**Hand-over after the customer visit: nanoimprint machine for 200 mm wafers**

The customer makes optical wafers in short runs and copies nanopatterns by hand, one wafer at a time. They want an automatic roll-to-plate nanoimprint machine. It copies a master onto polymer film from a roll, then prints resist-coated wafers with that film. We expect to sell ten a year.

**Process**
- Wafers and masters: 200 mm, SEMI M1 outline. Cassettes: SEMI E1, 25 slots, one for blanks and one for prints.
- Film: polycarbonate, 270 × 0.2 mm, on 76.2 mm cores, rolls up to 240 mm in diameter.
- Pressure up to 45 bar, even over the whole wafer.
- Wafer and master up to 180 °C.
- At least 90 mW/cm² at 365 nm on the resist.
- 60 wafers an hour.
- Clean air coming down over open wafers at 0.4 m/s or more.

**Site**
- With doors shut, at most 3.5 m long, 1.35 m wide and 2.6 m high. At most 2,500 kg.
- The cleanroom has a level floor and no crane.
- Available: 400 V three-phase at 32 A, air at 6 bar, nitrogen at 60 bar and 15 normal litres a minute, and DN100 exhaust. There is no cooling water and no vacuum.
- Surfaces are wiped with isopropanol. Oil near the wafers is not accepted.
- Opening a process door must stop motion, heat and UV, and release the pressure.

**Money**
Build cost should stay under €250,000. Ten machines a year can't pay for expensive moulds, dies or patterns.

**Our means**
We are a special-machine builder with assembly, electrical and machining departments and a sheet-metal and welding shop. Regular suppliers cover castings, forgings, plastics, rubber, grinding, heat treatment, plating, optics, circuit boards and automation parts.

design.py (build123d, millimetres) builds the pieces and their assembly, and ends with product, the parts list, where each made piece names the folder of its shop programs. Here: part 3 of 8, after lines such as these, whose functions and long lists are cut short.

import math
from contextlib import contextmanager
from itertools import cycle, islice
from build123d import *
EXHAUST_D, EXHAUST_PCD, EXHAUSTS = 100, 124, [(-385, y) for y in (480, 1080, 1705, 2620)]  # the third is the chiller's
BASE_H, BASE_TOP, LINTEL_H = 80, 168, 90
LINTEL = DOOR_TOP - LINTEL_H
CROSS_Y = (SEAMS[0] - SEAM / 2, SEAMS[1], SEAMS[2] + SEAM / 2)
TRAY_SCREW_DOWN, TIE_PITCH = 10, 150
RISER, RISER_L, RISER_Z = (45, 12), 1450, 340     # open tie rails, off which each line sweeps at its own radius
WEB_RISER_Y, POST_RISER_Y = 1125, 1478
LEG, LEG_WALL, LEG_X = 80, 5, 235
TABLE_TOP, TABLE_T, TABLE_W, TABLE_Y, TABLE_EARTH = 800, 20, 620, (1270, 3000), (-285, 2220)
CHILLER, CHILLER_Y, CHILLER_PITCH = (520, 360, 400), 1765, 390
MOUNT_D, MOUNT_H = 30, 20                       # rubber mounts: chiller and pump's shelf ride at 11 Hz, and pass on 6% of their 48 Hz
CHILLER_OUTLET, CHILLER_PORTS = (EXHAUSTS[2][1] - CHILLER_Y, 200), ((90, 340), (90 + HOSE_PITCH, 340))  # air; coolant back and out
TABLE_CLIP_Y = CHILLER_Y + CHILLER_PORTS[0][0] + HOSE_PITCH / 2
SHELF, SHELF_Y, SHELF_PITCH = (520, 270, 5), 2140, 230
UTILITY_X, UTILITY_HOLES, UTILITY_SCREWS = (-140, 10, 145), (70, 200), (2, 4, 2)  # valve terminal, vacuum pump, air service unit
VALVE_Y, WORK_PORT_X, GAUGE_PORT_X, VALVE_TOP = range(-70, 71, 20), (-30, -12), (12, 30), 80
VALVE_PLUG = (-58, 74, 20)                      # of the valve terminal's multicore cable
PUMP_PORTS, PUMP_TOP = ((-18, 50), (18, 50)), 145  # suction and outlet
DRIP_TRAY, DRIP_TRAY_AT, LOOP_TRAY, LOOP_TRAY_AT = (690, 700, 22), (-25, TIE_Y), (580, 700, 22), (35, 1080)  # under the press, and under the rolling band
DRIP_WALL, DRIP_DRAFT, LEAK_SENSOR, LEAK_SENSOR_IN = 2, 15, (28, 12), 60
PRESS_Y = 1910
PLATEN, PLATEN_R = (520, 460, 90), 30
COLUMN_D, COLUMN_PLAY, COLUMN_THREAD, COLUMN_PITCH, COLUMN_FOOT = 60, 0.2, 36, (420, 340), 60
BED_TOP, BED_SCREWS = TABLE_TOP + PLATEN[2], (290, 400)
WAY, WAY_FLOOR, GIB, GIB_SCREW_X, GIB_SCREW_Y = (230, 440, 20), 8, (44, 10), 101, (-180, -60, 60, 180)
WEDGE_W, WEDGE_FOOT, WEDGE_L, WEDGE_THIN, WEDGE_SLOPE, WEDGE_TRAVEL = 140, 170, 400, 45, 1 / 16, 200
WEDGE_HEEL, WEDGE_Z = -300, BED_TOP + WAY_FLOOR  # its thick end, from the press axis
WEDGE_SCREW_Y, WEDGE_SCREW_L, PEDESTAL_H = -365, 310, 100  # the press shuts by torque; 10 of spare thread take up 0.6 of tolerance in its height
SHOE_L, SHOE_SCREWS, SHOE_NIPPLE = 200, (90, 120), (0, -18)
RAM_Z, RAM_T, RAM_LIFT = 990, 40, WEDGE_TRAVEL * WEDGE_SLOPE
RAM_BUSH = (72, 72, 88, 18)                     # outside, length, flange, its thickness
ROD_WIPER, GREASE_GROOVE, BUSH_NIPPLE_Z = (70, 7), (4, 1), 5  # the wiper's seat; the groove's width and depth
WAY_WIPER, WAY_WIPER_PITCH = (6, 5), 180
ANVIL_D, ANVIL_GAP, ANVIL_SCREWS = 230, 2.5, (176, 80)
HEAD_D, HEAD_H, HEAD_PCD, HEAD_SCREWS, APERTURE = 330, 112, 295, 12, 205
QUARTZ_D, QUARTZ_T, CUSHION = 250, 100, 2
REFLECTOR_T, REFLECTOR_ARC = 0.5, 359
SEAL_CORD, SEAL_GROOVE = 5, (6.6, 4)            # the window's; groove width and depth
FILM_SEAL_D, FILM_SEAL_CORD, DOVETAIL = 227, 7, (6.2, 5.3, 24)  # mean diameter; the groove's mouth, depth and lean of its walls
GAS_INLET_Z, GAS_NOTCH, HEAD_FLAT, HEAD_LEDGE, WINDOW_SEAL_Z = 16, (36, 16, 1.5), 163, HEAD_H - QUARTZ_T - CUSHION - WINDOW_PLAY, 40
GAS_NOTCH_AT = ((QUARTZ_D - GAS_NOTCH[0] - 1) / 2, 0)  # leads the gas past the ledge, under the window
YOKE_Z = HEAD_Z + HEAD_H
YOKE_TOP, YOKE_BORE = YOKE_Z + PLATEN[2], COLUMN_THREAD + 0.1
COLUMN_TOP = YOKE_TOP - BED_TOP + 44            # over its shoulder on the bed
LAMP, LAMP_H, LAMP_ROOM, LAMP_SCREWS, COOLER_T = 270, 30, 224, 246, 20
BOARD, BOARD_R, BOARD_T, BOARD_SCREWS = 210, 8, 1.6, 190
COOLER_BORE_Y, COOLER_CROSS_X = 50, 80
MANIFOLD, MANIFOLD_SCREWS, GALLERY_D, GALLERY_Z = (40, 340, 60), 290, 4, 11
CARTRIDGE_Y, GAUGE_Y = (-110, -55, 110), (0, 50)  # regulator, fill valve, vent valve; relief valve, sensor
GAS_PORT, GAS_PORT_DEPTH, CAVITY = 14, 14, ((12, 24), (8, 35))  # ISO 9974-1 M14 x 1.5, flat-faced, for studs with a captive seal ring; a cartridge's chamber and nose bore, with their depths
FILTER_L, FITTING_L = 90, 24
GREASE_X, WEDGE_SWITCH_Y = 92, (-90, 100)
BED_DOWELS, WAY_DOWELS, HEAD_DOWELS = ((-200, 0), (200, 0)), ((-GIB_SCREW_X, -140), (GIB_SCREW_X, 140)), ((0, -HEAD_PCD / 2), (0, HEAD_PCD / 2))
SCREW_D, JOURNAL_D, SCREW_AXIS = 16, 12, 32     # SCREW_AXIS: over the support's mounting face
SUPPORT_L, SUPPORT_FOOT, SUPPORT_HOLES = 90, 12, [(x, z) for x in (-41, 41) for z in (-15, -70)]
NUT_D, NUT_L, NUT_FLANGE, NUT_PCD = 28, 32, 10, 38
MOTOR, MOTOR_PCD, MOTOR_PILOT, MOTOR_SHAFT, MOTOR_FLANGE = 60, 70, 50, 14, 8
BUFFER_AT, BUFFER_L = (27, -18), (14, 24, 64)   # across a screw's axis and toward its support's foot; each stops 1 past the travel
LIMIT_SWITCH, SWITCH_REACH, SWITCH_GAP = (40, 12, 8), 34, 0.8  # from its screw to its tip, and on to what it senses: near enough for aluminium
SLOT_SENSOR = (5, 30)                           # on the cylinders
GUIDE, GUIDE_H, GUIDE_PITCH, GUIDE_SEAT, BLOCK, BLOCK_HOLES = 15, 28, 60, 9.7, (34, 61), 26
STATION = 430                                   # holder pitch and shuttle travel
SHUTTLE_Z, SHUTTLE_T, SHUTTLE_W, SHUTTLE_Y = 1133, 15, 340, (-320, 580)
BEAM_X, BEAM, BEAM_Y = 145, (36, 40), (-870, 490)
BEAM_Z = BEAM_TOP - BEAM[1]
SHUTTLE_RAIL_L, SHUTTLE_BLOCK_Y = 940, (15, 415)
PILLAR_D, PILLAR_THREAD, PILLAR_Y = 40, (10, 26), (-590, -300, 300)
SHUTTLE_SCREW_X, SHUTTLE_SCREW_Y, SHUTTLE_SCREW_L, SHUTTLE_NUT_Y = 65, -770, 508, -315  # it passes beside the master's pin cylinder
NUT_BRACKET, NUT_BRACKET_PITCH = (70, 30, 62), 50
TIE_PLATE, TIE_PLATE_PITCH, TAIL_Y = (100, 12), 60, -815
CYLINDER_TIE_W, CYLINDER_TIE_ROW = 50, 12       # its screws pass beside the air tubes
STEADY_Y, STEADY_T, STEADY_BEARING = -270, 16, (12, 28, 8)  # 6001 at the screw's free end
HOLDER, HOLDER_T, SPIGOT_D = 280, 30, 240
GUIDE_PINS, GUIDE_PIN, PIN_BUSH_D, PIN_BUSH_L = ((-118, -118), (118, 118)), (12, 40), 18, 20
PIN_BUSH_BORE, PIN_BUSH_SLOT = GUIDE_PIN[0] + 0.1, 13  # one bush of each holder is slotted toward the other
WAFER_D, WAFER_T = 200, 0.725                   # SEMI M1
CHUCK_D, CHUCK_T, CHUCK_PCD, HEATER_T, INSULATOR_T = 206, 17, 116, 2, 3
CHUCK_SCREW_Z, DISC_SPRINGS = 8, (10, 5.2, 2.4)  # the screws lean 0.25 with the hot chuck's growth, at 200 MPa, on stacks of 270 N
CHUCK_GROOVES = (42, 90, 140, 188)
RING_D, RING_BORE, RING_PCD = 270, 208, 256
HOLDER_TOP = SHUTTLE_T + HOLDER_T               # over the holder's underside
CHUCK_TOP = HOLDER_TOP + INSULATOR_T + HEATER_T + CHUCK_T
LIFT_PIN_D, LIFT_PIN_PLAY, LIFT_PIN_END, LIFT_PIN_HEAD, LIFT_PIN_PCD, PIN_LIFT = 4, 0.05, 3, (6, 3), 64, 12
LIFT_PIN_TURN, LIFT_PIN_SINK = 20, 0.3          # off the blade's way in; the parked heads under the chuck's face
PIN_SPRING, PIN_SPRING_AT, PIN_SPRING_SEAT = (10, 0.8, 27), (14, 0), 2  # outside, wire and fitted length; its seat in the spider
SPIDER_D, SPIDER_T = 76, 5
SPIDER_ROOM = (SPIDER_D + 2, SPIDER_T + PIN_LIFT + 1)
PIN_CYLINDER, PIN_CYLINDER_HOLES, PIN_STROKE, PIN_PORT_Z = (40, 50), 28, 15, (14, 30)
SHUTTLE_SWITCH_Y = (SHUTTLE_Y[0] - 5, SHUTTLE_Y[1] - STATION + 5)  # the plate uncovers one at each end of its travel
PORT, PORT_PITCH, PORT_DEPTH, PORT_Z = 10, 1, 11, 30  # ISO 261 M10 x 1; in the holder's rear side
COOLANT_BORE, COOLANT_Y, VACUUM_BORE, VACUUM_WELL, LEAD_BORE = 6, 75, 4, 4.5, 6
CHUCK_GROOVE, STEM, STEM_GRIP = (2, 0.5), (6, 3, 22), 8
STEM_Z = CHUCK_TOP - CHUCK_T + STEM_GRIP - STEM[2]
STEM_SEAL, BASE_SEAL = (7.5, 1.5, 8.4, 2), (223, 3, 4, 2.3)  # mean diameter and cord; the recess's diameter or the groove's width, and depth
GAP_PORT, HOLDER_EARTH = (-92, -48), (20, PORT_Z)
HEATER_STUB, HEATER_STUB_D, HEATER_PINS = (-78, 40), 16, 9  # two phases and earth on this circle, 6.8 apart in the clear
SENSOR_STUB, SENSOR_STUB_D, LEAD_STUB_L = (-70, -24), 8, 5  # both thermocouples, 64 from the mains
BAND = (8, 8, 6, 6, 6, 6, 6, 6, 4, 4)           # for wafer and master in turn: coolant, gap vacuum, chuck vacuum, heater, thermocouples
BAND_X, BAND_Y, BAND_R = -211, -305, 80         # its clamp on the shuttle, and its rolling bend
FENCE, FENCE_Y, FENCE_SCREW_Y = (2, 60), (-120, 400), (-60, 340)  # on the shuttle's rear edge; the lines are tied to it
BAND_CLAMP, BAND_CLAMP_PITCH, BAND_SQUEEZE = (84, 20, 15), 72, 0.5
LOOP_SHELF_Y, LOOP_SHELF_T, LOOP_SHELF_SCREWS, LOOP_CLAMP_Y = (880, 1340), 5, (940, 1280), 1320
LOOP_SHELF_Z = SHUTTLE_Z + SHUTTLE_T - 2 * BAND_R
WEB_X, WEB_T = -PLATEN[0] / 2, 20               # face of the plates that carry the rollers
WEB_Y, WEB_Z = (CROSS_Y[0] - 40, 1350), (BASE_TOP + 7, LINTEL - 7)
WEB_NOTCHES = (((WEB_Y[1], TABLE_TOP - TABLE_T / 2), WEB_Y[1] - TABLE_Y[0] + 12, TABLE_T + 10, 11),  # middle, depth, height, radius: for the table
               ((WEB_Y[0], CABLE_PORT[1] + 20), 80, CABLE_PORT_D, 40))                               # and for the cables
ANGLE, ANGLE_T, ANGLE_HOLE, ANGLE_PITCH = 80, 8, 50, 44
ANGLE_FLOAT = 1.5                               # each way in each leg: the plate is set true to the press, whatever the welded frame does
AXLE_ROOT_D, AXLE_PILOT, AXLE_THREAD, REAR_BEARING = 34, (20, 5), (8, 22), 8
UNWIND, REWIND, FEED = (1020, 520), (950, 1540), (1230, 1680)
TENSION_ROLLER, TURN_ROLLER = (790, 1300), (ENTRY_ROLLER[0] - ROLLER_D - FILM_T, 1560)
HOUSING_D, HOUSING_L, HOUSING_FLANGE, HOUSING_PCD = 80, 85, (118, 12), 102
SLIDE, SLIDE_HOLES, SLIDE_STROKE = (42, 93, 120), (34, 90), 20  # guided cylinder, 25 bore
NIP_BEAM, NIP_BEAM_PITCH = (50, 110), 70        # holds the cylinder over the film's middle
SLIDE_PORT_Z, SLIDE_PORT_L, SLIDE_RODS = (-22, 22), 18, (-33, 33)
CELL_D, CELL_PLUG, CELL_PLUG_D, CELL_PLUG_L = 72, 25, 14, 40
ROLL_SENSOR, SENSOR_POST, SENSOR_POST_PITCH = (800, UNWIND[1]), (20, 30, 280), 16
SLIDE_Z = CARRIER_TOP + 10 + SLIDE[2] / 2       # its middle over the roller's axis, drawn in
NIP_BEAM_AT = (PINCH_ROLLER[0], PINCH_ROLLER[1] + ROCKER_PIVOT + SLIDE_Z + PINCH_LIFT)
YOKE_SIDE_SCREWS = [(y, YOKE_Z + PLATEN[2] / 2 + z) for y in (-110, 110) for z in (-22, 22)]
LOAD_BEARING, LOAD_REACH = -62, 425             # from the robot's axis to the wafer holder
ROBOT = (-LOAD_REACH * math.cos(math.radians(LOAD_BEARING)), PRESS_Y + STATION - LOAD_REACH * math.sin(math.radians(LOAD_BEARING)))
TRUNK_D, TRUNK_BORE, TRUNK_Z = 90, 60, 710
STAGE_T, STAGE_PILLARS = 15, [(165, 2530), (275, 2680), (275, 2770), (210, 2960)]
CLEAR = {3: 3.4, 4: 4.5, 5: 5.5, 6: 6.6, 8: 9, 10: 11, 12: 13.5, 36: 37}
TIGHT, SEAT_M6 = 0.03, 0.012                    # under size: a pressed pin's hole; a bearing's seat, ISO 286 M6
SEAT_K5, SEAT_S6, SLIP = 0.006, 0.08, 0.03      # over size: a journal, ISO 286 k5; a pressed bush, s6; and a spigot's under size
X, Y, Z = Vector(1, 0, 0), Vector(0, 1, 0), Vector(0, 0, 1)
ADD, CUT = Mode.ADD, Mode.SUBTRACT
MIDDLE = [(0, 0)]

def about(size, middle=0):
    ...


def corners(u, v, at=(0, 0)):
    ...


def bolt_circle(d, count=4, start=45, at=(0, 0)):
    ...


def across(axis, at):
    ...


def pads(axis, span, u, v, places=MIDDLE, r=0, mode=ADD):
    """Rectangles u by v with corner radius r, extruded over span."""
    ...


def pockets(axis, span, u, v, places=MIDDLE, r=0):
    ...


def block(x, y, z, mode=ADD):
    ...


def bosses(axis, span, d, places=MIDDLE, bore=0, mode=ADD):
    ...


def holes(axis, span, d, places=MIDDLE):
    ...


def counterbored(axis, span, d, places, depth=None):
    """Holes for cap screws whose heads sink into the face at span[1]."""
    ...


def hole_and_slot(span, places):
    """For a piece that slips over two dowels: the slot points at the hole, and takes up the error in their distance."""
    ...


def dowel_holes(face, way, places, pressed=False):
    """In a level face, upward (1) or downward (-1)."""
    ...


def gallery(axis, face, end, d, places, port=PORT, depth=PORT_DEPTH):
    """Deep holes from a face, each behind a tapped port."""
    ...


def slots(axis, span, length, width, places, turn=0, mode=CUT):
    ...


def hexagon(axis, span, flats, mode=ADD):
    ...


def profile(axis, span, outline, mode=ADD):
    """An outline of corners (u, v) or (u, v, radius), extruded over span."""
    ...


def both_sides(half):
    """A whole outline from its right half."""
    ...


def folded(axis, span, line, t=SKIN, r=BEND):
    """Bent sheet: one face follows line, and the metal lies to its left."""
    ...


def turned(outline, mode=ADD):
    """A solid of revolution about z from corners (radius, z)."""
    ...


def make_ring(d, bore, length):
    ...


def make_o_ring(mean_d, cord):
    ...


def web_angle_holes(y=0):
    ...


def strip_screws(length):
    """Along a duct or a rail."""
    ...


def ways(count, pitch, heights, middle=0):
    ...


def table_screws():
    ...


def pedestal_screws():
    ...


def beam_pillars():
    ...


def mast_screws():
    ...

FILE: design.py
def make_table():
    """The origin is on its top, under the press axis."""
    def own(places):
        return [(x, y - PRESS_Y) for x, y in places]
    through = (-TABLE_T, 0)
    with BuildPart() as table:
        pads("z", through, TABLE_W, TABLE_Y[1] - TABLE_Y[0], own([(0, sum(TABLE_Y) / 2)]), 10)
        counterbored("z", through, 10, own(table_screws()))
        counterbored("z", through, 8, own(mast_screws()))
        holes("z", through, CLEAR[12], corners(*BED_SCREWS))
        holes("z", through, CLEAR[10], own(beam_pillars() + STAGE_PILLARS))
        holes("z", through, 10, own(pedestal_screws()))
        holes("z", through, TRUNK_D + 6, own([ROBOT]))
        holes("z", through, 6, own(web_angle_holes(WEB_Y[1] - ANGLE / 2) + [TABLE_EARTH]))
        holes("z", through, 12, own(corners(TABLE_W - 60, 1000, (0, 1900))))  # for eye bolts
        dowel_holes(0, -1, BED_DOWELS, True)
        holes("x", (-TABLE_W / 2, 17 - TABLE_W / 2), 6, [(TABLE_CLIP_Y - PRESS_Y, -TABLE_T / 2)])
    return table.part


def make_chiller():
    w, length, h = CHILLER
    with BuildPart() as chiller:
        pads("z", (0, h), w, length, r=10)
        pads("z", (0, 3), w - 20, CHILLER_PITCH + 24, r=5)
        pockets("x", (w / 2 - 5, w / 2), length - 80, 10, [(0, z) for z in range(50, 280, 24)])
        pockets("x", (w / 2 - 2, w / 2), 110, 50, [(0, 340)])
        bosses("x", (-w / 2 - 5, -w / 2), 20, CHILLER_PORTS, 8)
        bosses("x", (-w / 2 - 30, -w / 2), EXHAUST_D, [CHILLER_OUTLET], EXHAUST_D - 2)
        holes("z", (0, 3), CLEAR[6], corners(2 * LEG_X, CHILLER_PITCH))
    return chiller.part


def drip_tray_form(size, inset, mode=ADD):
    w, length, h = size
    with BuildSketch(across("z", h)) as rim:
        RectangleRounded(w - 2 * inset, length - 2 * inset, 30 - inset)
    extrude(rim.sketch, amount=h - inset, dir=-Z, taper=DRIP_DRAFT, mode=mode)


def drip_tray_outside(size):
    with BuildPart() as form:
        drip_tray_form(size, 0)
        fillet(form.edges().group_by(Axis.Z)[0], 4 * DRIP_WALL)
    return form.part


def make_drip_tray(size=DRIP_TRAY):
    """Each holds 7 litres or more, which is more than the coolant loop."""
    with BuildPart() as pan:
        add(drip_tray_outside(size))
        drip_tray_form(size, DRIP_WALL, CUT)
        fillet(pan.edges().filter_by_position(Axis.Z, *about(0.1, DRIP_WALL)), 3 * DRIP_WALL)
    return pan.part


def make_loop_tray():
    return make_drip_tray(LOOP_TRAY)


def make_leak_sensor():
    return make_ring(LEAK_SENSOR[0], 0, LEAK_SENSOR[1])


def make_rubber_mount():
    with BuildPart() as mount:
        bosses("z", (0, MOUNT_H), MOUNT_D)
        bosses("z", (-10, 0), 6)
        holes("z", (MOUNT_H - 11, MOUNT_H), 6)
    return mount.part


def utility_screws(count, x=0):
    """At all four corners of a foot, or at two across from each other."""
    return corners(*UTILITY_HOLES, (x, 0))[::1 if count == 4 else 3]


def make_supply_shelf():
    with BuildPart() as shelf:
        pads("z", (0, SHELF[2]), *SHELF[:2], r=5)
        holes("z", (0, SHELF[2]), CLEAR[6], corners(2 * LEG_X, SHELF_PITCH))
        holes("z", (0, SHELF[2]), 5, [p for x, count in zip(UTILITY_X, UTILITY_SCREWS) for p in utility_screws(count, x)])
    return shelf.part


def utility_foot(count):
    pads("z", (0, 3), UTILITY_HOLES[0] + 20, UTILITY_HOLES[1] + 20, r=5)
    holes("z", (0, 3), CLEAR[5], utility_screws(count))


def make_vacuum_pump():
    with BuildPart() as pump:
        utility_foot(UTILITY_SCREWS[1])
        bosses("y", (-85, 20), 96, [(0, 56)])
        pads("z", (3, 120), 90, 70, [(0, 50)], 8)
        bosses("z", (120, PUMP_TOP), 68, [(0, 50)])
        bosses("z", (PUMP_TOP, PUMP_TOP + 15), 14, PUMP_PORTS, 8)
    return pump.part


def make_valve_terminal():
    """Air comes in at its -y end for the first four valves, vacuum at the other end for the rest."""
    with BuildPart() as terminal:
        utility_foot(UTILITY_SCREWS[0])
        pads("z", (3, 35), 86, 176, r=3)
        pads("z", (35, VALVE_TOP - 10), 80, 18, [(0, y) for y in VALVE_Y])
        for ports, tube in ((WORK_PORT_X, 6), (GAUGE_PORT_X, 4)):
            bosses("z", (VALVE_TOP - 10, VALVE_TOP), tube + 5, [(x, y) for y in VALVE_Y for x in ports], tube)
        for end in (-1, 1):
            bosses("y", (end * 88, end * 100), 14, [(0, 20)], 8)
        bosses("x", (VALVE_PLUG[0], -43), 16, [VALVE_PLUG[1:]])
    return terminal.part


def make_air_service_unit():
    with BuildPart() as unit:
        utility_foot(UTILITY_SCREWS[2])
        block((-30, -25), about(160), (3, 150))
        pads("z", (100, 150), 50, 160, r=4)
        bosses("z", (20, 100), 40, [(0, -54), (0, 0)])
        bosses("z", (150, 195), 36, [(0, 0), (0, 54)])
        bosses("x", (25, 45), 42, [(0, 125)])
        for end in (-1, 1):
            bosses("y", (end * 80, end * 92), 14, [(0, 125)], 8)
    return unit.part


# ======================================================================== Ball screw drives and guides
# A drive's z is the screw's axis, from the face of its support.

def make_servo_motor():
    """From its flange toward -z."""
    with BuildPart() as motor:
        pads("z", (-MOTOR_FLANGE, 0), MOTOR, MOTOR, r=4)
        bosses("z", (-140, -MOTOR_FLANGE), MOTOR - 1)
        bosses("z", (0, 3), MOTOR_PILOT - SLIP)
        bosses("x", (25, 48), 22, [(0, -118)])
        holes("z", (-40, 3), MOTOR_SHAFT + 0.1)
        holes("z", (-MOTOR_FLANGE, 0), CLEAR[5], bolt_circle(MOTOR_PCD))
    return motor.part


def make_servo_shaft():
    with BuildPart() as shaft:
        bosses("z", (-40, 28), MOTOR_SHAFT)
    return shaft.part


def make_screw_support():
    foot = (-SCREW_AXIS, SUPPORT_FOOT - SCREW_AXIS)
    with BuildPart() as support:
        pads("z", (-SUPPORT_L, 0), 2 * SCREW_AXIS, 2 * SCREW_AXIS)
        block(about(98), foot, (-SUPPORT_L, 0))
        block(about(2 * SCREW_AXIS), (foot[1], SCREW_AXIS), (-80, -30), CUT)
        holes("z", (-SUPPORT_L, -80), MOTOR_PILOT)
        holes("z", (-30, 0), 20.1)
        holes("z", (-SUPPORT_L, -80), 5, bolt_circle(MOTOR_PCD))
        holes("y", foot, CLEAR[6], SUPPORT_HOLES)
    return support.part


def make_support_sleeve():
    """The inner rings and the lock nut."""
    with BuildPart() as sleeve:
        turned([(JOURNAL_D / 2, 2), (12, 2), (12, 0.1), (10, 0.1), (10, -30.1), (12, -30.1), (12, -38), (JOURNAL_D / 2, -38)])
    return sleeve.part


def make_coupling():
    with BuildPart() as coupling:
        turned([(JOURNAL_D / 2, -42), (15, -42), (15, -53), (12, -53), (12, -65), (15, -65), (15, -76), (MOTOR_SHAFT / 2, -76), (MOTOR_SHAFT / 2, -60), (JOURNAL_D / 2, -60)])
    return coupling.part


def make_ball_screw(length, tail=0):
    with BuildPart() as screw:
        bosses("z", (-58, length), JOURNAL_D)
        bosses("z", (2, length - tail), SCREW_D)
    return screw.part


def make_ball_nut():
    with BuildPart() as nut:
        bosses("z", (-NUT_FLANGE, 0), 48, bore=SCREW_D + 0.1)
        bosses("z", (0, NUT_L), NUT_D - 0.1, bore=SCREW_D + 0.1)
        holes("z", (-NUT_FLANGE, 0), CLEAR[5], bolt_circle(NUT_PCD))
    return nut.part


def buffer_place(axis):
    return axis[0] + BUFFER_AT[0], axis[1] + BUFFER_AT[1]


def guide_screws(length, middle=0):
    count = int(length // GUIDE_PITCH) + 1
    return [middle + GUIDE_PITCH * (k - (count - 1) / 2) for k in range(count)]


def guide_section(play=0):
    half = GUIDE / 2 + play
    return both_sides([(half, 0), (half, 6), (half - 2, 8), (half - 2, 10), (half, 12), (half, GUIDE + play)])


def make_guide_rail(length):
    with BuildPart() as rail:
        profile("y", about(length), guide_section())
        counterbored("z", (0, GUIDE), 4, [(0, y) for y in guide_screws(length)], GUIDE - GUIDE_SEAT)
    return rail.part


def make_guide_block():
    with BuildPart() as runner:
        pads("z", (4.3, GUIDE_H), *BLOCK)
        profile("y", about(BLOCK[1]), guide_section(0.05), CUT)
        holes("z", (GUIDE_H - 7, GUIDE_H), 4, corners(BLOCK_HOLES, BLOCK_HOLES))
    return runner.part


# ======================================================================== Press

def gib_screws():
    return [(x, y) for x in (-GIB_SCREW_X, GIB_SCREW_X) for y in GIB_SCREW_Y]


def platen(thickness):
    pads("z", (0, thickness), *PLATEN[:2], r=PLATEN_R)
    holes("z", (thickness - 28, thickness), 12, [(x, 0) for x in about(COLUMN_PITCH[0])])  # for eye bolts


def make_press_bed():
    with BuildPart() as bed:
        platen(PLATEN[2])
        holes("z", (0, PLATEN[2]), COLUMN_THREAD, corners(*COLUMN_PITCH))
        holes("z", (0, 28), 12, corners(*BED_SCREWS))
        holes("z", (PLATEN[2] - 22, PLATEN[2]), 8, gib_screws())
        dowel_holes(0, 1, BED_DOWELS)
        dowel_holes(PLATEN[2], -1, WAY_DOWELS, True)
    return bed.part


def make_press_column():
    r, core, shoulder, top = (COLUMN_D - COLUMN_PLAY) / 2, COLUMN_THREAD / 2, YOKE_Z - BED_TOP, COLUMN_TOP
    with BuildPart() as column:
        turned([(0, -COLUMN_FOOT), (core - 3, -COLUMN_FOOT), (core, 3 - COLUMN_FOOT), (core, -11), (core - 3, -8), (core - 3, -1), (core - 2, 0), (r - 1, 0), (r, 1),
                (r, shoulder - 4), (r - 1.5, shoulder), (core, shoulder), (core, top - 3), (core - 3, top), (0, top)])
        pockets("z", (20, 50), 10, COLUMN_D, [(x, 0) for x in about(55 + 10)])  # flats for a 55 spanner
    return column.part


def make_column_washer():
    return make_ring(66, 37, 5)


def make_wedge_way():
    """Grease comes down at both ends of the cross groove, which the wedge always covers."""
    with BuildPart() as way:
        pads("z", (0, WAY[2]), *WAY[:2])
        pockets("z", (WAY_FLOOR, WAY[2]), WEDGE_FOOT, WAY[1])
        slots("z", (WAY_FLOOR - 1, WAY[2]), 2 * GREASE_X + 7, 7, MIDDLE)
        holes("z", (0, WAY[2]), CLEAR[8], gib_screws())
        hole_and_slot((0, WAY[2]), WAY_DOWELS)
    return way.part


def make_gib():
    with BuildPart() as gib:
        pads("z", (0, GIB[1]), GIB[0], WAY[1], [(WAY[0] / 2 - GIB[0] / 2 - GIB_SCREW_X, 0)])
        holes("z", (0, GIB[1]), CLEAR[8], [(0, y) for y in GIB_SCREW_Y])
        holes("z", (0, GIB[1]), 6, [(GREASE_X - GIB_SCREW_X, 0)])
        holes("z", (0, GIB[1]), 4, [(WEDGE_W / 2 + SWITCH_GAP + SWITCH_REACH - GIB_SCREW_X, -y) for y in WEDGE_SWITCH_Y])  # the switches sit on the rear gib, which is turned round
    return gib.part


def wedge_height(y):
    """At y from the heel."""
    return WEDGE_THIN + (WEDGE_L - y) * WEDGE_SLOPE


def make_wedge():
    """The gas load pushes it back with 12.5 kN; at a friction of 0.1 its two faces hold 40."""
    axis = (0, TABLE_TOP + PEDESTAL_H + SCREW_AXIS - WEDGE_Z)
    with BuildPart() as wedge:
        profile("x", about(WEDGE_W), [(0, 0), (WEDGE_L, 0), (WEDGE_L, WEDGE_THIN), (0, wedge_height(0))])
        block(about(WEDGE_FOOT - 0.1), (0, WEDGE_L), (0, WAY[2] - WAY_FLOOR - 0.1))
        holes("y", (0, WEDGE_SCREW_Y + WEDGE_SCREW_L - WEDGE_HEEL + 10), 20, [axis])
        holes("y", (0, NUT_L + 2), NUT_D, [axis])
        holes("y", (0, 16), 5, [*bolt_circle(NUT_PCD, at=axis), buffer_place(axis)])
        holes("x", (WEDGE_W / 2 - 22, WEDGE_W / 2), 10, [(170, 45)])  # for an eye bolt
    return wedge.part


def make_pedestal():
    with BuildPart() as pedestal:
        profile("y", (-SUPPORT_L, 0), both_sides([(78, 0), (78, 20), (50, 20), (50, PEDESTAL_H)]))
        holes("z", (PEDESTAL_H - 18, PEDESTAL_H), 6, SUPPORT_HOLES)
        holes("z", (0, 20), CLEAR[10], [(x, y - PRESS_Y - WEDGE_SCREW_Y) for x, y in pedestal_screws()])
    return pedestal.part


def shoe_sole(y=0):
    return WEDGE_Z + wedge_height(y - WEDGE_HEEL) - RAM_Z


def shoe_slope():
    return Plane((0, 0, shoe_sole()), X, (0, WEDGE_SLOPE, 1))


def make_ram_shoe():
    """The origin is the middle of its top. Grease goes from its side to a groove across the sole, between two wipers."""
    sole = [(y, shoe_sole(y)) for y in about(SHOE_L)]
    with BuildPart() as shoe:
        profile("x", about(WEDGE_W), sole + [(y, 0) for y, _ in reversed(sole)])
        holes("z", (-18, 0), 8, corners(*SHOE_SCREWS))
        with BuildSketch(shoe_slope()):
            SlotOverall(WEDGE_W - 30, 7)
        extrude(amount=1, mode=CUT)
        with BuildSketch(shoe_slope()):
            with GridLocations(0, WAY_WIPER_PITCH, 1, 2):
                Rectangle(WEDGE_W, WAY_WIPER[0])
        extrude(amount=WAY_WIPER[1], mode=CUT)
        holes("z", (sole[1][1], 0), 5, [(WEDGE_W / 2 - 25, 0)])  # the ram plate closes its top
        gallery("x", WEDGE_W / 2, WEDGE_W / 2 - 25, 3, [SHOE_NIPPLE], 6, 9)
    return shoe.part


def make_way_wiper():
    w, h = WAY_WIPER
    with BuildPart() as wiper:
        profile("x", about(WEDGE_W), both_sides([(0.5, 0), (1, 2), (w / 2, 2), (w / 2, h)]))
    return wiper.part


def make_ram_plate():
    with BuildPart() as ram:
        platen(RAM_T)
        holes("z", (0, RAM_T), RAM_BUSH[0], corners(*COLUMN_PITCH))
        counterbored("z", (0, RAM_T), 8, corners(*SHOE_SCREWS))
        counterbored("z", (RAM_T, 0), 10, corners(*ANVIL_SCREWS))
    return ram.part


def make_ram_bush():
    """A wiper sits in its mouth; grease comes in through the flange, into a groove round the column."""
    d, length, flange, rim = RAM_BUSH
    bore, seat, mouth, floor = COLUMN_D / 2, (d + SEAT_S6) / 2, (ROD_WIPER[0] - TIGHT) / 2, rim - ROD_WIPER[1]
    with BuildPart() as bush:
        turned([(bore, floor), (mouth, floor), (mouth, rim - 1), (mouth + 0.5, rim), (flange / 2 - 0.5, rim), (flange / 2, rim - 0.5), (flange / 2, 0), (seat, 0),
                (seat, rim - length + 2), (d / 2 - 0.5, rim - length), (bore + 1, rim - length), (bore, rim - length + 1)])
        holes("z", about(GREASE_GROOVE[0], BUSH_NIPPLE_Z), COLUMN_D + 2 * GREASE_GROOVE[1])
        holes("x", (0, flange / 2), 6, [(0, BUSH_NIPPLE_Z)])
    return bush.part


def make_rod_wiper():
    lip, outside, h = (COLUMN_D - COLUMN_PLAY) / 2, ROD_WIPER[0] / 2, ROD_WIPER[1]
    with BuildPart() as wiper:
        turned([(lip + 1, 0), (outside, 0), (outside, h), (lip + 2.5, h), (lip + 1, h + 3), (lip, h + 3), (lip + 1, h - 1)])
    return wiper.part


def make_anvil():
    with BuildPart() as anvil:
        bosses("z", (0, SHUTTLE_Z - ANVIL_GAP - RAM_Z - RAM_T), ANVIL_D)
        chamfer(anvil.edges().filter_by(GeomType.CIRCLE), 2)
        holes("z", (0, 24), 10, corners(*ANVIL_SCREWS))
        for side in (-1, 1):
            holes("x", (side * (ANVIL_D / 2 - 20), side * ANVIL_D / 2), 8, [(0, 70)])  # for eye bolts
    return anvil.part


def head_screws():
    return bolt_circle(HEAD_PCD, HEAD_SCREWS, 15)


def make_press_yoke():
    half, h = PLATEN[0] / 2, PLATEN[2]
    with BuildPart() as yoke:
        platen(h)
        holes("z", (0, h), APERTURE + 2 * REFLECTOR_T + 0.5)
        holes("z", (0, h), YOKE_BORE, corners(*COLUMN_PITCH))
        holes("z", (0, 28), 10, head_screws())
        dowel_holes(0, 1, HEAD_DOWELS)
        holes("z", (h - 16, h), 6, corners(LAMP_SCREWS, LAMP_SCREWS))
        holes("x", (-half, 22 - half), 10, [(y, z - YOKE_Z) for y, z in YOKE_SIDE_SCREWS])
        holes("x", (half - 20, half), 8, [(y, h / 2) for y in about(MANIFOLD_SCREWS)])
        holes("y", (-PLATEN[1] / 2, 16 - PLATEN[1] / 2), 6, [(0, h / 2)])
    return yoke.part

def film_seal_groove():
    """A dovetail, filled to 85%. The ring lies on both walls, so that it neither drops out nor shifts under the gas."""
    mouth, depth, lean = DOVETAIL
    half = [(mouth / 2, -1), (mouth / 2, 0), (mouth / 2 + depth * math.tan(math.radians(lean)), depth)]
    return [(FILM_SEAL_D / 2 + u, z) for u, z in both_sides(half)]


def make_pressure_head():
    """Gas comes in from the side, under the window; the film closes the room from below."""
    ledge, seat, outer = HEAD_LEDGE, QUARTZ_D / 2 + 0.1, HEAD_D / 2
    depth = SEAL_GROOVE[1]
    low, high = about(SEAL_GROOVE[0], WINDOW_SEAL_Z)
    with BuildPart() as head:
        turned([(APERTURE / 2, 0), (RING_D / 2, 0), (RING_D / 2 + 2, 2), (outer - 1, 2), (outer, 3),
                (outer, HEAD_H), (seat + 1.5, HEAD_H), (seat, HEAD_H - 4), (seat, high), (QUARTZ_D / 2 + depth, high), (QUARTZ_D / 2 + depth, low), (seat, low),
                (seat, ledge), (APERTURE / 2, ledge)])
        turned(film_seal_groove(), CUT)
        counterbored("z", (HEAD_H, 2), 10, head_screws())
        dowel_holes(HEAD_H, -1, HEAD_DOWELS, True)
        block((HEAD_FLAT, outer), about(HEAD_D), (0, HEAD_H), CUT)
        gallery("x", HEAD_FLAT, seat - 1, GALLERY_D, [(0, GAS_INLET_Z)], GAS_PORT, GAS_PORT_DEPTH)
        slots("z", (ledge - GAS_NOTCH[2], ledge), *GAS_NOTCH[:2], [GAS_NOTCH_AT])
    return head.part


def make_quartz_window():
    with BuildPart() as quartz:
        turned([(0, 0), (QUARTZ_D / 2 - 6, 0), (QUARTZ_D / 2, 8), (QUARTZ_D / 2, QUARTZ_T - 1), (QUARTZ_D / 2 - 1, QUARTZ_T), (0, QUARTZ_T)])
    return quartz.part


def make_window_cushion():
    with BuildPart() as cushion:
        bosses("z", (0, CUSHION), QUARTZ_D, bore=APERTURE)
    return cushion.part


def make_reflector():
    """Mirror sheet that lines the yoke's bore and stands on the cushion; with it, three fifths of the light reach the wafer."""
    with BuildPart() as liner:
        with BuildSketch(Plane.XZ):
            with Locations((APERTURE / 2, 0)):
                Rectangle(REFLECTOR_T, PLATEN[2], align=Align.MIN)
        revolve(axis=Axis.Z, revolution_arc=REFLECTOR_ARC)
    return liner.part


def make_film_seal():
    return make_o_ring(FILM_SEAL_D, FILM_SEAL_CORD)


def make_window_seal():
    return make_o_ring(QUARTZ_D + SEAL_CORD, SEAL_CORD)


def make_lamp_frame():
    with BuildPart() as frame:
        pads("z", (0, LAMP_H), LAMP, LAMP, r=12)
        pockets("z", (0, LAMP_H), LAMP_ROOM, LAMP_ROOM, r=12)
        holes("z", (0, LAMP_H), CLEAR[6], corners(LAMP_SCREWS, LAMP_SCREWS))
        gallery("y", -LAMP / 2, 0, LEAD_BORE, [(0, LAMP_H / 2)])
    return frame.part


def coolant_loop(half, y, x, z):
    """In and out at the -x side of a square plate; the cross bore is plugged at its -y side."""
    gallery("x", -half, x + COOLANT_BORE, COOLANT_BORE, [(-y, z), (y, z)])
    gallery("y", -half, y + COOLANT_BORE, COOLANT_BORE + 1, [(x, z)])


def make_lamp_cooler():
    with BuildPart() as cooler:
        pads("z", (0, COOLER_T), LAMP, LAMP, r=12)
        holes("z", (0, COOLER_T), CLEAR[6], corners(LAMP_SCREWS, LAMP_SCREWS))
        holes("z", (0, 13), 4, corners(BOARD_SCREWS, BOARD_SCREWS))
        coolant_loop(LAMP / 2, COOLER_BORE_Y, COOLER_CROSS_X, COOLER_T / 2)
    return cooler.part


def make_led_board(thickness=BOARD_T):
    """Ten strings of six 365 nm LEDs with 60 degree lenses give 66 W of light at 700 mA: 110 mW/cm2 under the film.
    The driver sets the current, and each string's five ballasts share it out. A thermistor watches the copper under them."""
    with BuildPart() as board:
        pads("z", (0, thickness), BOARD, BOARD, r=BOARD_R)
        holes("z", (0, thickness), CLEAR[4], corners(BOARD_SCREWS, BOARD_SCREWS))
    return board.part


def make_gas_manifold():
    """The origin is the middle of the face that lies on the yoke. Gas rises from the filter into the regulator's nose, passes the first upper gallery
    to the fill valve, and leaves its nose for the lower gallery: head, relief valve, sensor and the vent valve's nose. The second upper gallery is the vent."""
    w, length, h = MANIFOLD
    (regulator, fill, vent), top, port = CARTRIDGE_Y, h / 2, (GAS_PORT, GAS_PORT_DEPTH)
    with BuildPart() as manifold:
        pads("x", (0, w), length, h)
        gallery("z", top, -GALLERY_Z - 4, GALLERY_D + 1, [(w / 2, y) for y in CARTRIDGE_Y + GAUGE_Y], *port)
        gallery("z", -top, 0, GALLERY_D + 1, [(w / 2, y) for y in (regulator, GAUGE_Y[0])], *port)
        for d, depth in CAVITY:
            holes("z", (top - depth, top), d, [(w / 2, y) for y in CARTRIDGE_Y])
        gallery("y", -length / 2, fill, GALLERY_D, [(w / 2, GALLERY_Z)])
        gallery("y", length / 2, fill, GALLERY_D, [(w / 2, -GALLERY_Z)])
        gallery("y", length / 2, vent, GALLERY_D, [(w / 2, GALLERY_Z)], *port)
        holes("x", (0, w), CLEAR[8], [(y, 0) for y in about(MANIFOLD_SCREWS)])
    return manifold.part


def stud_seal():
    """The rim of the FKM ring that an ISO 9974-2 type E stud carries in its shoulder, squeezed flush by the port's face."""
    bosses("z", (0, 1.1), 17, bore=16.5, mode=CUT)


def make_gas_part(*tiers, nose=False, outlet=0):
    """Screws into a port at z = 0; tiers are (diameter, height). A cartridge's nose seals in the cavity's lower bore."""
    bore, depth = CAVITY[1]
    with BuildPart() as part:
        bosses("z", (-11, 0), GAS_PORT)
        hexagon("z", (0, 10), 22)
        stud_seal()
        z = 10
        for d, h in tiers:
            bosses("z", (z, z + h), d)
            z += h
        if outlet:
            holes("z", (z - 12, z), outlet)
        if nose:
            bosses("z", (3 - depth, -11), bore - SLIP, bore=GALLERY_D)
            holes("y", about(bore), 3, [(0, GALLERY_Z - MANIFOLD[2] / 2)])
    return part.part


def make_gas_fitting(length=FITTING_L, body=0):
    """With a body, it is an in-line filter."""
    with BuildPart() as fitting:
        bosses("z", (-11, length - 12), GAS_PORT)
        hexagon("z", (0, 7), 19)
        stud_seal()
        if body:
            bosses("z", (7, length - 18), body)
        hexagon("z", (length - 12, length), 15)
        holes("z", (-11, length), GALLERY_D)
        holes("z", (length - 12, length), 6)
    return fitting.part


# ======================================================================== Shuttle and holders

def make_pillar(height):
    d, depth = PILLAR_THREAD
    with BuildPart() as pillar:
        bosses("z", (0, height), PILLAR_D)
        chamfer(pillar.edges().filter_by(GeomType.CIRCLE), 1)
        for end in ((0, depth), (height - depth, height)):
            holes("z", end, d)
    return pillar.part


def make_beam_pillar():
    return make_pillar(BEAM_Z - TABLE_TOP)


def make_shuttle_beam():
    w, h = BEAM
    with BuildPart() as beam:
        block(about(w), BEAM_Y, (0, h))
        counterbored("z", (0, h), 10, [(0, y) for y in PILLAR_Y])
        holes("z", (h - 12, h), 4, [(0, y) for y in guide_screws(SHUTTLE_RAIL_L)])
        holes("z", (0, 18), 6, [(0, y) for y in (*about(TIE_PLATE_PITCH, TAIL_Y), *about(2 * STATION, CYLINDER_TIE_ROW), STEADY_Y + STEADY_T / 2)])
        holes("x", (-w / 2, 11 - w / 2), 4, [(y, SHUTTLE_Z - SWITCH_GAP - SWITCH_REACH - BEAM_Z) for y in SHUTTLE_SWITCH_Y])
        holes("x", about(w), 8, [(y, z) for y in (-STATION, STATION) for z in PIN_PORT_Z])  # for the pin cylinders' tubes
    return beam.part


def tie_plate_screws(rows):
    return [(x, y) for x in (-BEAM_X, BEAM_X) for y in rows]


def tie_plate(w, rows):
    """Under both beams; the origin is the middle of its top."""
    pads("z", (-TIE_PLATE[1], 0), 2 * BEAM_X + BEAM[0], w, r=4)
    holes("z", (-TIE_PLATE[1], 0), CLEAR[6], tie_plate_screws(rows))


def pin_cylinder_screws():
    return corners(PIN_CYLINDER_HOLES, PIN_CYLINDER_HOLES)[::3]


def make_drive_tie_plate():
    with BuildPart() as plate:
        tie_plate(TIE_PLATE[0], about(TIE_PLATE_PITCH))
        holes("z", (-TIE_PLATE[1], 0), 6, [(SHUTTLE_SCREW_X + x, SHUTTLE_SCREW_Y + y - TAIL_Y) for x, y in SUPPORT_HOLES])
    return plate.part


def make_cylinder_tie_plate():
    with BuildPart() as plate:
        tie_plate(CYLINDER_TIE_W, [CYLINDER_TIE_ROW])
        holes("z", (-TIE_PLATE[1], 0), 4, pin_cylinder_screws())
    return plate.part


def make_screw_steady():
    half, axis, (left, right), top = BEAM_X + BEAM[0] / 2, [(SHUTTLE_SCREW_X, SCREW_AXIS)], about(72, SHUTTLE_SCREW_X), SCREW_AXIS + 24
    with BuildPart() as steady:
        profile("y", (0, STEADY_T), [(half, -TIE_PLATE[1]), (half, 0), (right, 0, 9), (right, top, 8), (left, top, 8), (left, 0, 9), (-half, 0), (-half, -TIE_PLATE[1])])
        holes("y", (0, STEADY_T), 24, axis)
        holes("y", (0, STEADY_BEARING[2]), STEADY_BEARING[1] - SEAT_M6, axis)
        holes("z", (-TIE_PLATE[1], 0), CLEAR[6], tie_plate_screws([STEADY_T / 2]))
    return steady.part


def holder_guide_pins(at=(0, 0)):
    return [(at[0] + x, at[1] + y) for x, y in GUIDE_PINS]


def shuttle_block_screws():
    return [p for x in (-BEAM_X, BEAM_X) for y in SHUTTLE_BLOCK_Y for p in corners(BLOCK_HOLES, BLOCK_HOLES, (x, y))]


def nut_bracket_screws():
    return [(x, SHUTTLE_NUT_Y + NUT_BRACKET[1] / 2) for x in about(NUT_BRACKET_PITCH, SHUTTLE_SCREW_X)]


def fence_screws():
    return [(y, SHUTTLE_T / 2) for y in FENCE_SCREW_Y]


def make_shuttle_plate():
    """The origin is under the master's holder; the wafer's is one station on."""
    half, through, stations = SHUTTLE_W / 2, (0, SHUTTLE_T), [(0, 0), (0, STATION)]
    (tail, head), ear = SHUTTLE_Y, BAND_X - BAND_CLAMP[0] / 2
    with BuildPart() as plate:
        profile("z", through, [(SHUTTLE_SCREW_X + 45, tail, 20), (half, -150, 20), (half, head, 20), (-half, head, 5), (-half, tail + 40, 15), (ear, tail + 40, 5), (ear, tail, 5)])
        holes("z", through, 5, band_clamp_screws(BAND_Y))
        holes("x", (-half, 13 - half), 5, fence_screws())
        holes("z", through, SPIGOT_D + 2, stations)
        holes("z", through, GUIDE_PIN[0] - TIGHT, [p for at in stations for p in holder_guide_pins(at)])
        counterbored("z", through, 4, shuttle_block_screws())
        counterbored("z", through, 6, nut_bracket_screws())
    return plate.part


def make_line_fence():
    """Keeps the holders' lines off the columns. The origin is on the shuttle plate's lower rear edge."""
    (t, h), length, middle = FENCE, FENCE_Y[1] - FENCE_Y[0], sum(FENCE_Y) / 2
    with BuildPart() as fence:
        pads("x", (-t, 0), length, h, [(middle, h / 2 + 1)], 5)
        holes("x", (-t, 0), CLEAR[5], fence_screws())
        slots("x", (-t, 0), 12, 4, ways(4, TIE_PITCH, (SHUTTLE_T + 3, h - 10), middle))
    return fence.part


def make_nut_bracket():
    w, t, h = NUT_BRACKET
    axis = (0, BEAM_Z + SCREW_AXIS - SHUTTLE_Z)
    with BuildPart() as bracket:
        block(about(w), (0, t), (-h, 0))
        holes("y", (0, t), NUT_D, [axis])
        for end in ((0, 12), (t - 12, t)):
            holes("y", end, 5, [buffer_place(axis)])
        holes("y", (0, 16), 5, bolt_circle(NUT_PCD, at=axis))
        holes("z", (-17, 0), 6, [(x, t / 2) for x in about(NUT_BRACKET_PITCH)])
    return bracket.part


def band_lines():
    """The x of each line in the band, from the rear."""
    return [BAND_X + sum(BAND[:k]) + (d - sum(BAND)) / 2 for k, d in enumerate(BAND)]


def band_clamp_screws(y):
    return [(x, y) for x in about(BAND_CLAMP_PITCH, BAND_X)]


def make_band_clamp():
    """A bridge that squeezes the band's hoses and its thinner lines onto what it stands on."""
    (w, t, h), left = BAND_CLAMP, -(sum(BAND) + 1) / 2
    with BuildPart() as clamp:
        pads("z", (0, h), w, t, r=2)
        for d in sorted(set(BAND)):
            block((left, left + sum(line_d for line_d in BAND if line_d >= d) + 1), about(t), (0, d - BAND_SQUEEZE), CUT)
        holes("z", (0, h), CLEAR[5], [(x, 0) for x in about(BAND_CLAMP_PITCH)])
    return clamp.part


def loop_shelf_screws():
    return [(y, LOOP_SHELF_Z - 28) for y in LOOP_SHELF_SCREWS]


def make_loop_shelf():
    """Carries the band's lower run. The origin is on the web plate's face, level with the shelf's top at its -y end."""
    t, start = LOOP_SHELF_T, LOOP_SHELF_Y[0]
    with BuildPart() as shelf:
        folded("y", (0, LOOP_SHELF_Y[1] - start), [(BAND_X + BAND_CLAMP[0] / 2 - WEB_X, 0), (0, 0), (0, -45)], t, t)
        holes("x", (0, t), CLEAR[5], [(y - start, z - LOOP_SHELF_Z) for y, z in loop_shelf_screws()])
        holes("z", (-t, 0), 5, [(x - WEB_X, y - start) for x, y in band_clamp_screws(LOOP_CLAMP_Y)])
    return shelf.part


def make_holder_bush():
    return make_ring(PIN_BUSH_D, PIN_BUSH_BORE, PIN_BUSH_L)


def make_slotted_holder_bush():
    """Its slot lies along the holder's diagonal, so that the warm holder grows without binding on its pins."""
    with BuildPart() as bush:
        bosses("z", (0, PIN_BUSH_L), PIN_BUSH_D)
        slots("z", (0, PIN_BUSH_L), PIN_BUSH_SLOT, PIN_BUSH_BORE, MIDDLE, 45)
    return bush.part


def lift_pins():
    return bolt_circle(LIFT_PIN_PCD, 3, LOAD_BEARING + LIFT_PIN_TURN)


def chuck_screws():
    return bolt_circle(CHUCK_PCD, 3, 0)


def make_holder_base():
    """Water-cooled. Vacuum reaches the chuck's stem and the gap round the chuck, and the heater's and the thermocouples' leads their wells, from ports in its rear side.
    The lift pins' close fit is their seal."""
    top, (seal_d, _, groove, depth), side = HOLDER_TOP, BASE_SEAL, -HOLDER / 2
    wells = (((0, 0), VACUUM_WELL, VACUUM_BORE), (GAP_PORT, VACUUM_WELL, VACUUM_BORE), (HEATER_STUB, HEATER_STUB_D + 4, LEAD_BORE), (SENSOR_STUB, SENSOR_STUB_D + 4, LEAD_BORE))
    with BuildPart() as base:
        bosses("z", (0, SHUTTLE_T), SPIGOT_D)
        pads("z", (SHUTTLE_T, top), HOLDER, HOLDER, r=20)
        holes("z", (SHUTTLE_T, top), PIN_BUSH_D, GUIDE_PINS)
        counterbored("z", (top, 0), 6, chuck_screws(), CHUCK_SCREW_Z + DISC_SPRINGS[2])  # a size up, for the screws to lean in
        counterbored("z", (top, SHUTTLE_T), 5, bolt_circle(RING_PCD))
        bosses("z", (top - depth, top), seal_d + groove, bore=seal_d - groove, mode=CUT)
        holes("z", (top - STEM_SEAL[3], top), STEM_SEAL[2])
        holes("z", (STEM_Z - 0.5, top), STEM[0] + 0.1)  # its step keeps the stem in the chuck
        holes("x", (side, side + 14), 5, [HOLDER_EARTH])
        for (x, y), well, bore in wells:
            holes("z", (PORT_Z - 4, top), well, [(x, y)])
            gallery("x", side, x, bore, [(y, PORT_Z)])
        coolant_loop(HOLDER / 2, COOLANT_Y, COOLANT_Y, PORT_Z)
        holes("z", (0, SPIDER_ROOM[1]), SPIDER_ROOM[0])
        holes("z", (0, 1 + SPIDER_T - PIN_SPRING_SEAT + PIN_SPRING[2]), PIN_SPRING[0] + 0.5, [PIN_SPRING_AT])
        holes("z", (0, top), LIFT_PIN_D, lift_pins())
    return base.part


def chuck_layer(thickness):
    bosses("z", (0, thickness), CHUCK_D)
    holes("z", (0, thickness), CLEAR[6], [*chuck_screws(), *lift_pins(), *MIDDLE])


def make_insulator():
    with BuildPart() as disc:
        chuck_layer(INSULATOR_T)
        holes("z", (0, INSULATOR_T), HEATER_STUB_D + 1, [HEATER_STUB])
        holes("z", (0, INSULATOR_T), SENSOR_STUB_D + 1, [SENSOR_STUB])
    return disc.part


def make_chuck_heater():
    with BuildPart() as heater:
        chuck_layer(HEATER_T)
        bosses("z", (-LEAD_STUB_L, 0), HEATER_STUB_D, [HEATER_STUB])
        bosses("z", (-LEAD_STUB_L, 0), SENSOR_STUB_D, [SENSOR_STUB])
    return heater.part


def make_chuck():
    """Takes a wafer or master of 200 mm (SEMI M1), and smaller ones in a carrier of that size. A groove across links the vacuum rings."""
    width, grooves = CHUCK_GROOVE[0], (CHUCK_T - CHUCK_GROOVE[1], CHUCK_T)
    with BuildPart() as chuck:
        bosses("z", (0, CHUCK_T), CHUCK_D)
        for d in CHUCK_GROOVES:
            bosses("z", grooves, d + width, bore=d - width, mode=CUT)
        pockets("z", grooves, width, CHUCK_GROOVES[-1])
        gallery("z", 0, CHUCK_T, width - 0.1, MIDDLE, STEM[0] - TIGHT, STEM_GRIP + 4)
        holes("z", (0, 12), 5, chuck_screws())
        holes("z", (0, CHUCK_T), LIFT_PIN_D + 0.5, lift_pins())
        holes("z", (CHUCK_T - LIFT_PIN_HEAD[1] - LIFT_PIN_SINK, CHUCK_T), LIFT_PIN_HEAD[0] + 0.5, lift_pins())
    return chuck.part


def make_vacuum_stem():
    """Pressed into the hot chuck's middle and sealed in the cool base, it is the pilot about which the chuck grows."""
    r, bore, length = STEM[0] / 2, STEM[1] / 2, STEM[2]
    with BuildPart() as stem:
        turned([(bore, 0), (r - 0.4, 0), (r, 1.2), (r, length - 1.2), (r - 0.4, length), (bore, length)])
    return stem.part


def make_seal_ring():
    """Level with the wafer's face, it pinches the film against the head's seal."""
    with BuildPart() as ring:
        bosses("z", (0, CHUCK_TOP - HOLDER_TOP + 0.75), RING_D, bore=RING_BORE)
        chamfer(ring.edges().filter_by(GeomType.CIRCLE), 0.5)
        holes("z", (0, 16), 5, bolt_circle(RING_PCD))
    return ring.part


def make_lift_pin():
    r, end, (head, head_h), top = (LIFT_PIN_D - LIFT_PIN_PLAY) / 2, (LIFT_PIN_END + TIGHT) / 2, LIFT_PIN_HEAD, CHUCK_TOP - 1 - LIFT_PIN_SINK
    with BuildPart() as pin:
        turned([(0, 0), (end - 0.3, 0), (end, 0.8), (end, SPIDER_T), (r, SPIDER_T), (r, top - head_h), (head / 2, top - head_h), (head / 2, top - 0.3), (head / 2 - 0.3, top), (0, top)])
    return pin.part


def make_pin_spider():
    with BuildPart() as spider:
        bosses("z", (0, SPIDER_T), SPIDER_D)
        holes("z", (0, SPIDER_T), LIFT_PIN_END, lift_pins())
        holes("z", (SPIDER_T - PIN_SPRING_SEAT, SPIDER_T), PIN_SPRING[0] + 0.5, [PIN_SPRING_AT])
    return spider.part


def make_pin_spring():
    outside, wire, length = PIN_SPRING
    return make_ring(outside, outside - 2 * wire, length)


def make_pin_cylinder():
    w, h = PIN_CYLINDER
    with BuildPart() as cylinder:
        pads("z", (0, h), w, w, r=5)
        holes("z", (10, 10 + 8 + PIN_STROKE), 20.1)
        holes("z", (10, h), 10.1)
        block(about(SLOT_SENSOR[0]), (w / 2 - SLOT_SENSOR[0], w / 2), (0, h), CUT)
        holes("z", (0, h), CLEAR[4], pin_cylinder_screws())
        bosses("x", (-w / 2 - SLIDE_PORT_L, -w / 2), 12, [(0, z) for z in PIN_PORT_Z], 6)
    return cylinder.part


def make_pin_cylinder_rod():
    with BuildPart() as rod:
        bosses("z", (10, 18), 20)
        bosses("z", (18, SHUTTLE_Z + 1 + PIN_LIFT - PIN_STROKE - BEAM_Z), 10)
    return rod.part


def make_wafer():
    with BuildPart() as wafer:
        bosses("z", (0, WAFER_T), WAFER_D)
        profile("z", (0, WAFER_T), [(1 - WAFER_D / 2, 0), (-1 - WAFER_D / 2, 2), (-1 - WAFER_D / 2, -2)], CUT)
    return wafer.part


# ======================================================================== Film path
# Rollers and spindles are built about z, which becomes the machine's x; z = 0 is the middle of the film.

def slide_screws(carrier, lift=SLIDE_STROKE):
    return corners(*SLIDE_HOLES, (carrier[0], carrier[1] + SLIDE_Z + lift))


def nip_beam_screws():
    return [(NIP_BEAM_AT[0], z) for z in about(NIP_BEAM_PITCH, NIP_BEAM_AT[1])]


def web_angle_screws():
    return [(v, z) for y, z in ((CROSS_Y[0], BASE_TOP + ANGLE_HOLE), (CROSS_Y[0], LINTEL - ANGLE_HOLE), (WEB_Y[1] - ANGLE / 2, TABLE_TOP + ANGLE_HOLE))
            for v in about(ANGLE_PITCH, y)]


def axle_seats(places):
    """In a plate whose face is x = 0: a recess for the axle's pilot, and a hole for its screw."""
    holes("x", (-WEB_T, 0), CLEAR[12], places)
    holes("x", (-AXLE_PILOT[1] - 1, 0), AXLE_PILOT[0], places)


def sensor_post_screws():
    return [(ROLL_SENSOR[0], z) for z in about(SENSOR_POST_PITCH, ROLL_SENSOR[1])]


def make_web_plate():
    """The origin is the lower corner of its face, next to the bulkhead."""
    def own(places):
        return [(y - WEB_Y[0], z - WEB_Z[0]) for y, z in places]
    through, spindles = (-WEB_T, 0), own([UNWIND, REWIND, FEED])
    with BuildPart() as plate:
        pads("x", through, WEB_Y[1] - WEB_Y[0], WEB_Z[1] - WEB_Z[0], own([(sum(WEB_Y) / 2, sum(WEB_Z) / 2)]))
        for middle, depth, height, r in WEB_NOTCHES:
            pockets("x", through, 2 * depth, height, own([middle]), r)
        holes("x", through, HOUSING_D, spindles)
        holes("x", through, 8, [p for at in spindles for p in bolt_circle(HOUSING_PCD, start=0, at=at)])
        axle_seats(own([TENSION_ROLLER]))
        holes("x", through, CELL_PLUG_D + 0.5, own([(TENSION_ROLLER[0] + CELL_PLUG, TENSION_ROLLER[1])]))
        holes("x", through, 6, own(web_angle_screws()))
        holes("x", through, CLEAR[10], own(nip_beam_screws()))
        holes("x", through, CLEAR[6], own(sensor_post_screws()))
        holes("x", through, 5, own(loop_shelf_screws()))
        holes("x", (-WEB_T, 10 - WEB_T), 4, own([(WEB_RISER_Y, RISER_Z + u) for u, _ in strip_screws(RISER_L)]))
        holes("x", through, 40, own([(sum(WEB_Y) / 2, WEB_Z[1] - 60)]))  # for a sling
    return plate.part


def make_web_angle():
    with BuildPart() as angle:
        profile("y", about(ANGLE), [(0, 0), (ANGLE, 0), (ANGLE, ANGLE_T), (ANGLE_T, ANGLE_T), (ANGLE_T, ANGLE), (0, ANGLE)])
        holes("z", (0, ANGLE_T), 6 + 2 * ANGLE_FLOAT, [(ANGLE_HOLE, y) for y in about(ANGLE_PITCH)])
        holes("x", (0, ANGLE_T), 6 + 2 * ANGLE_FLOAT, [(y, ANGLE_HOLE) for y in about(ANGLE_PITCH)])
    return angle.part
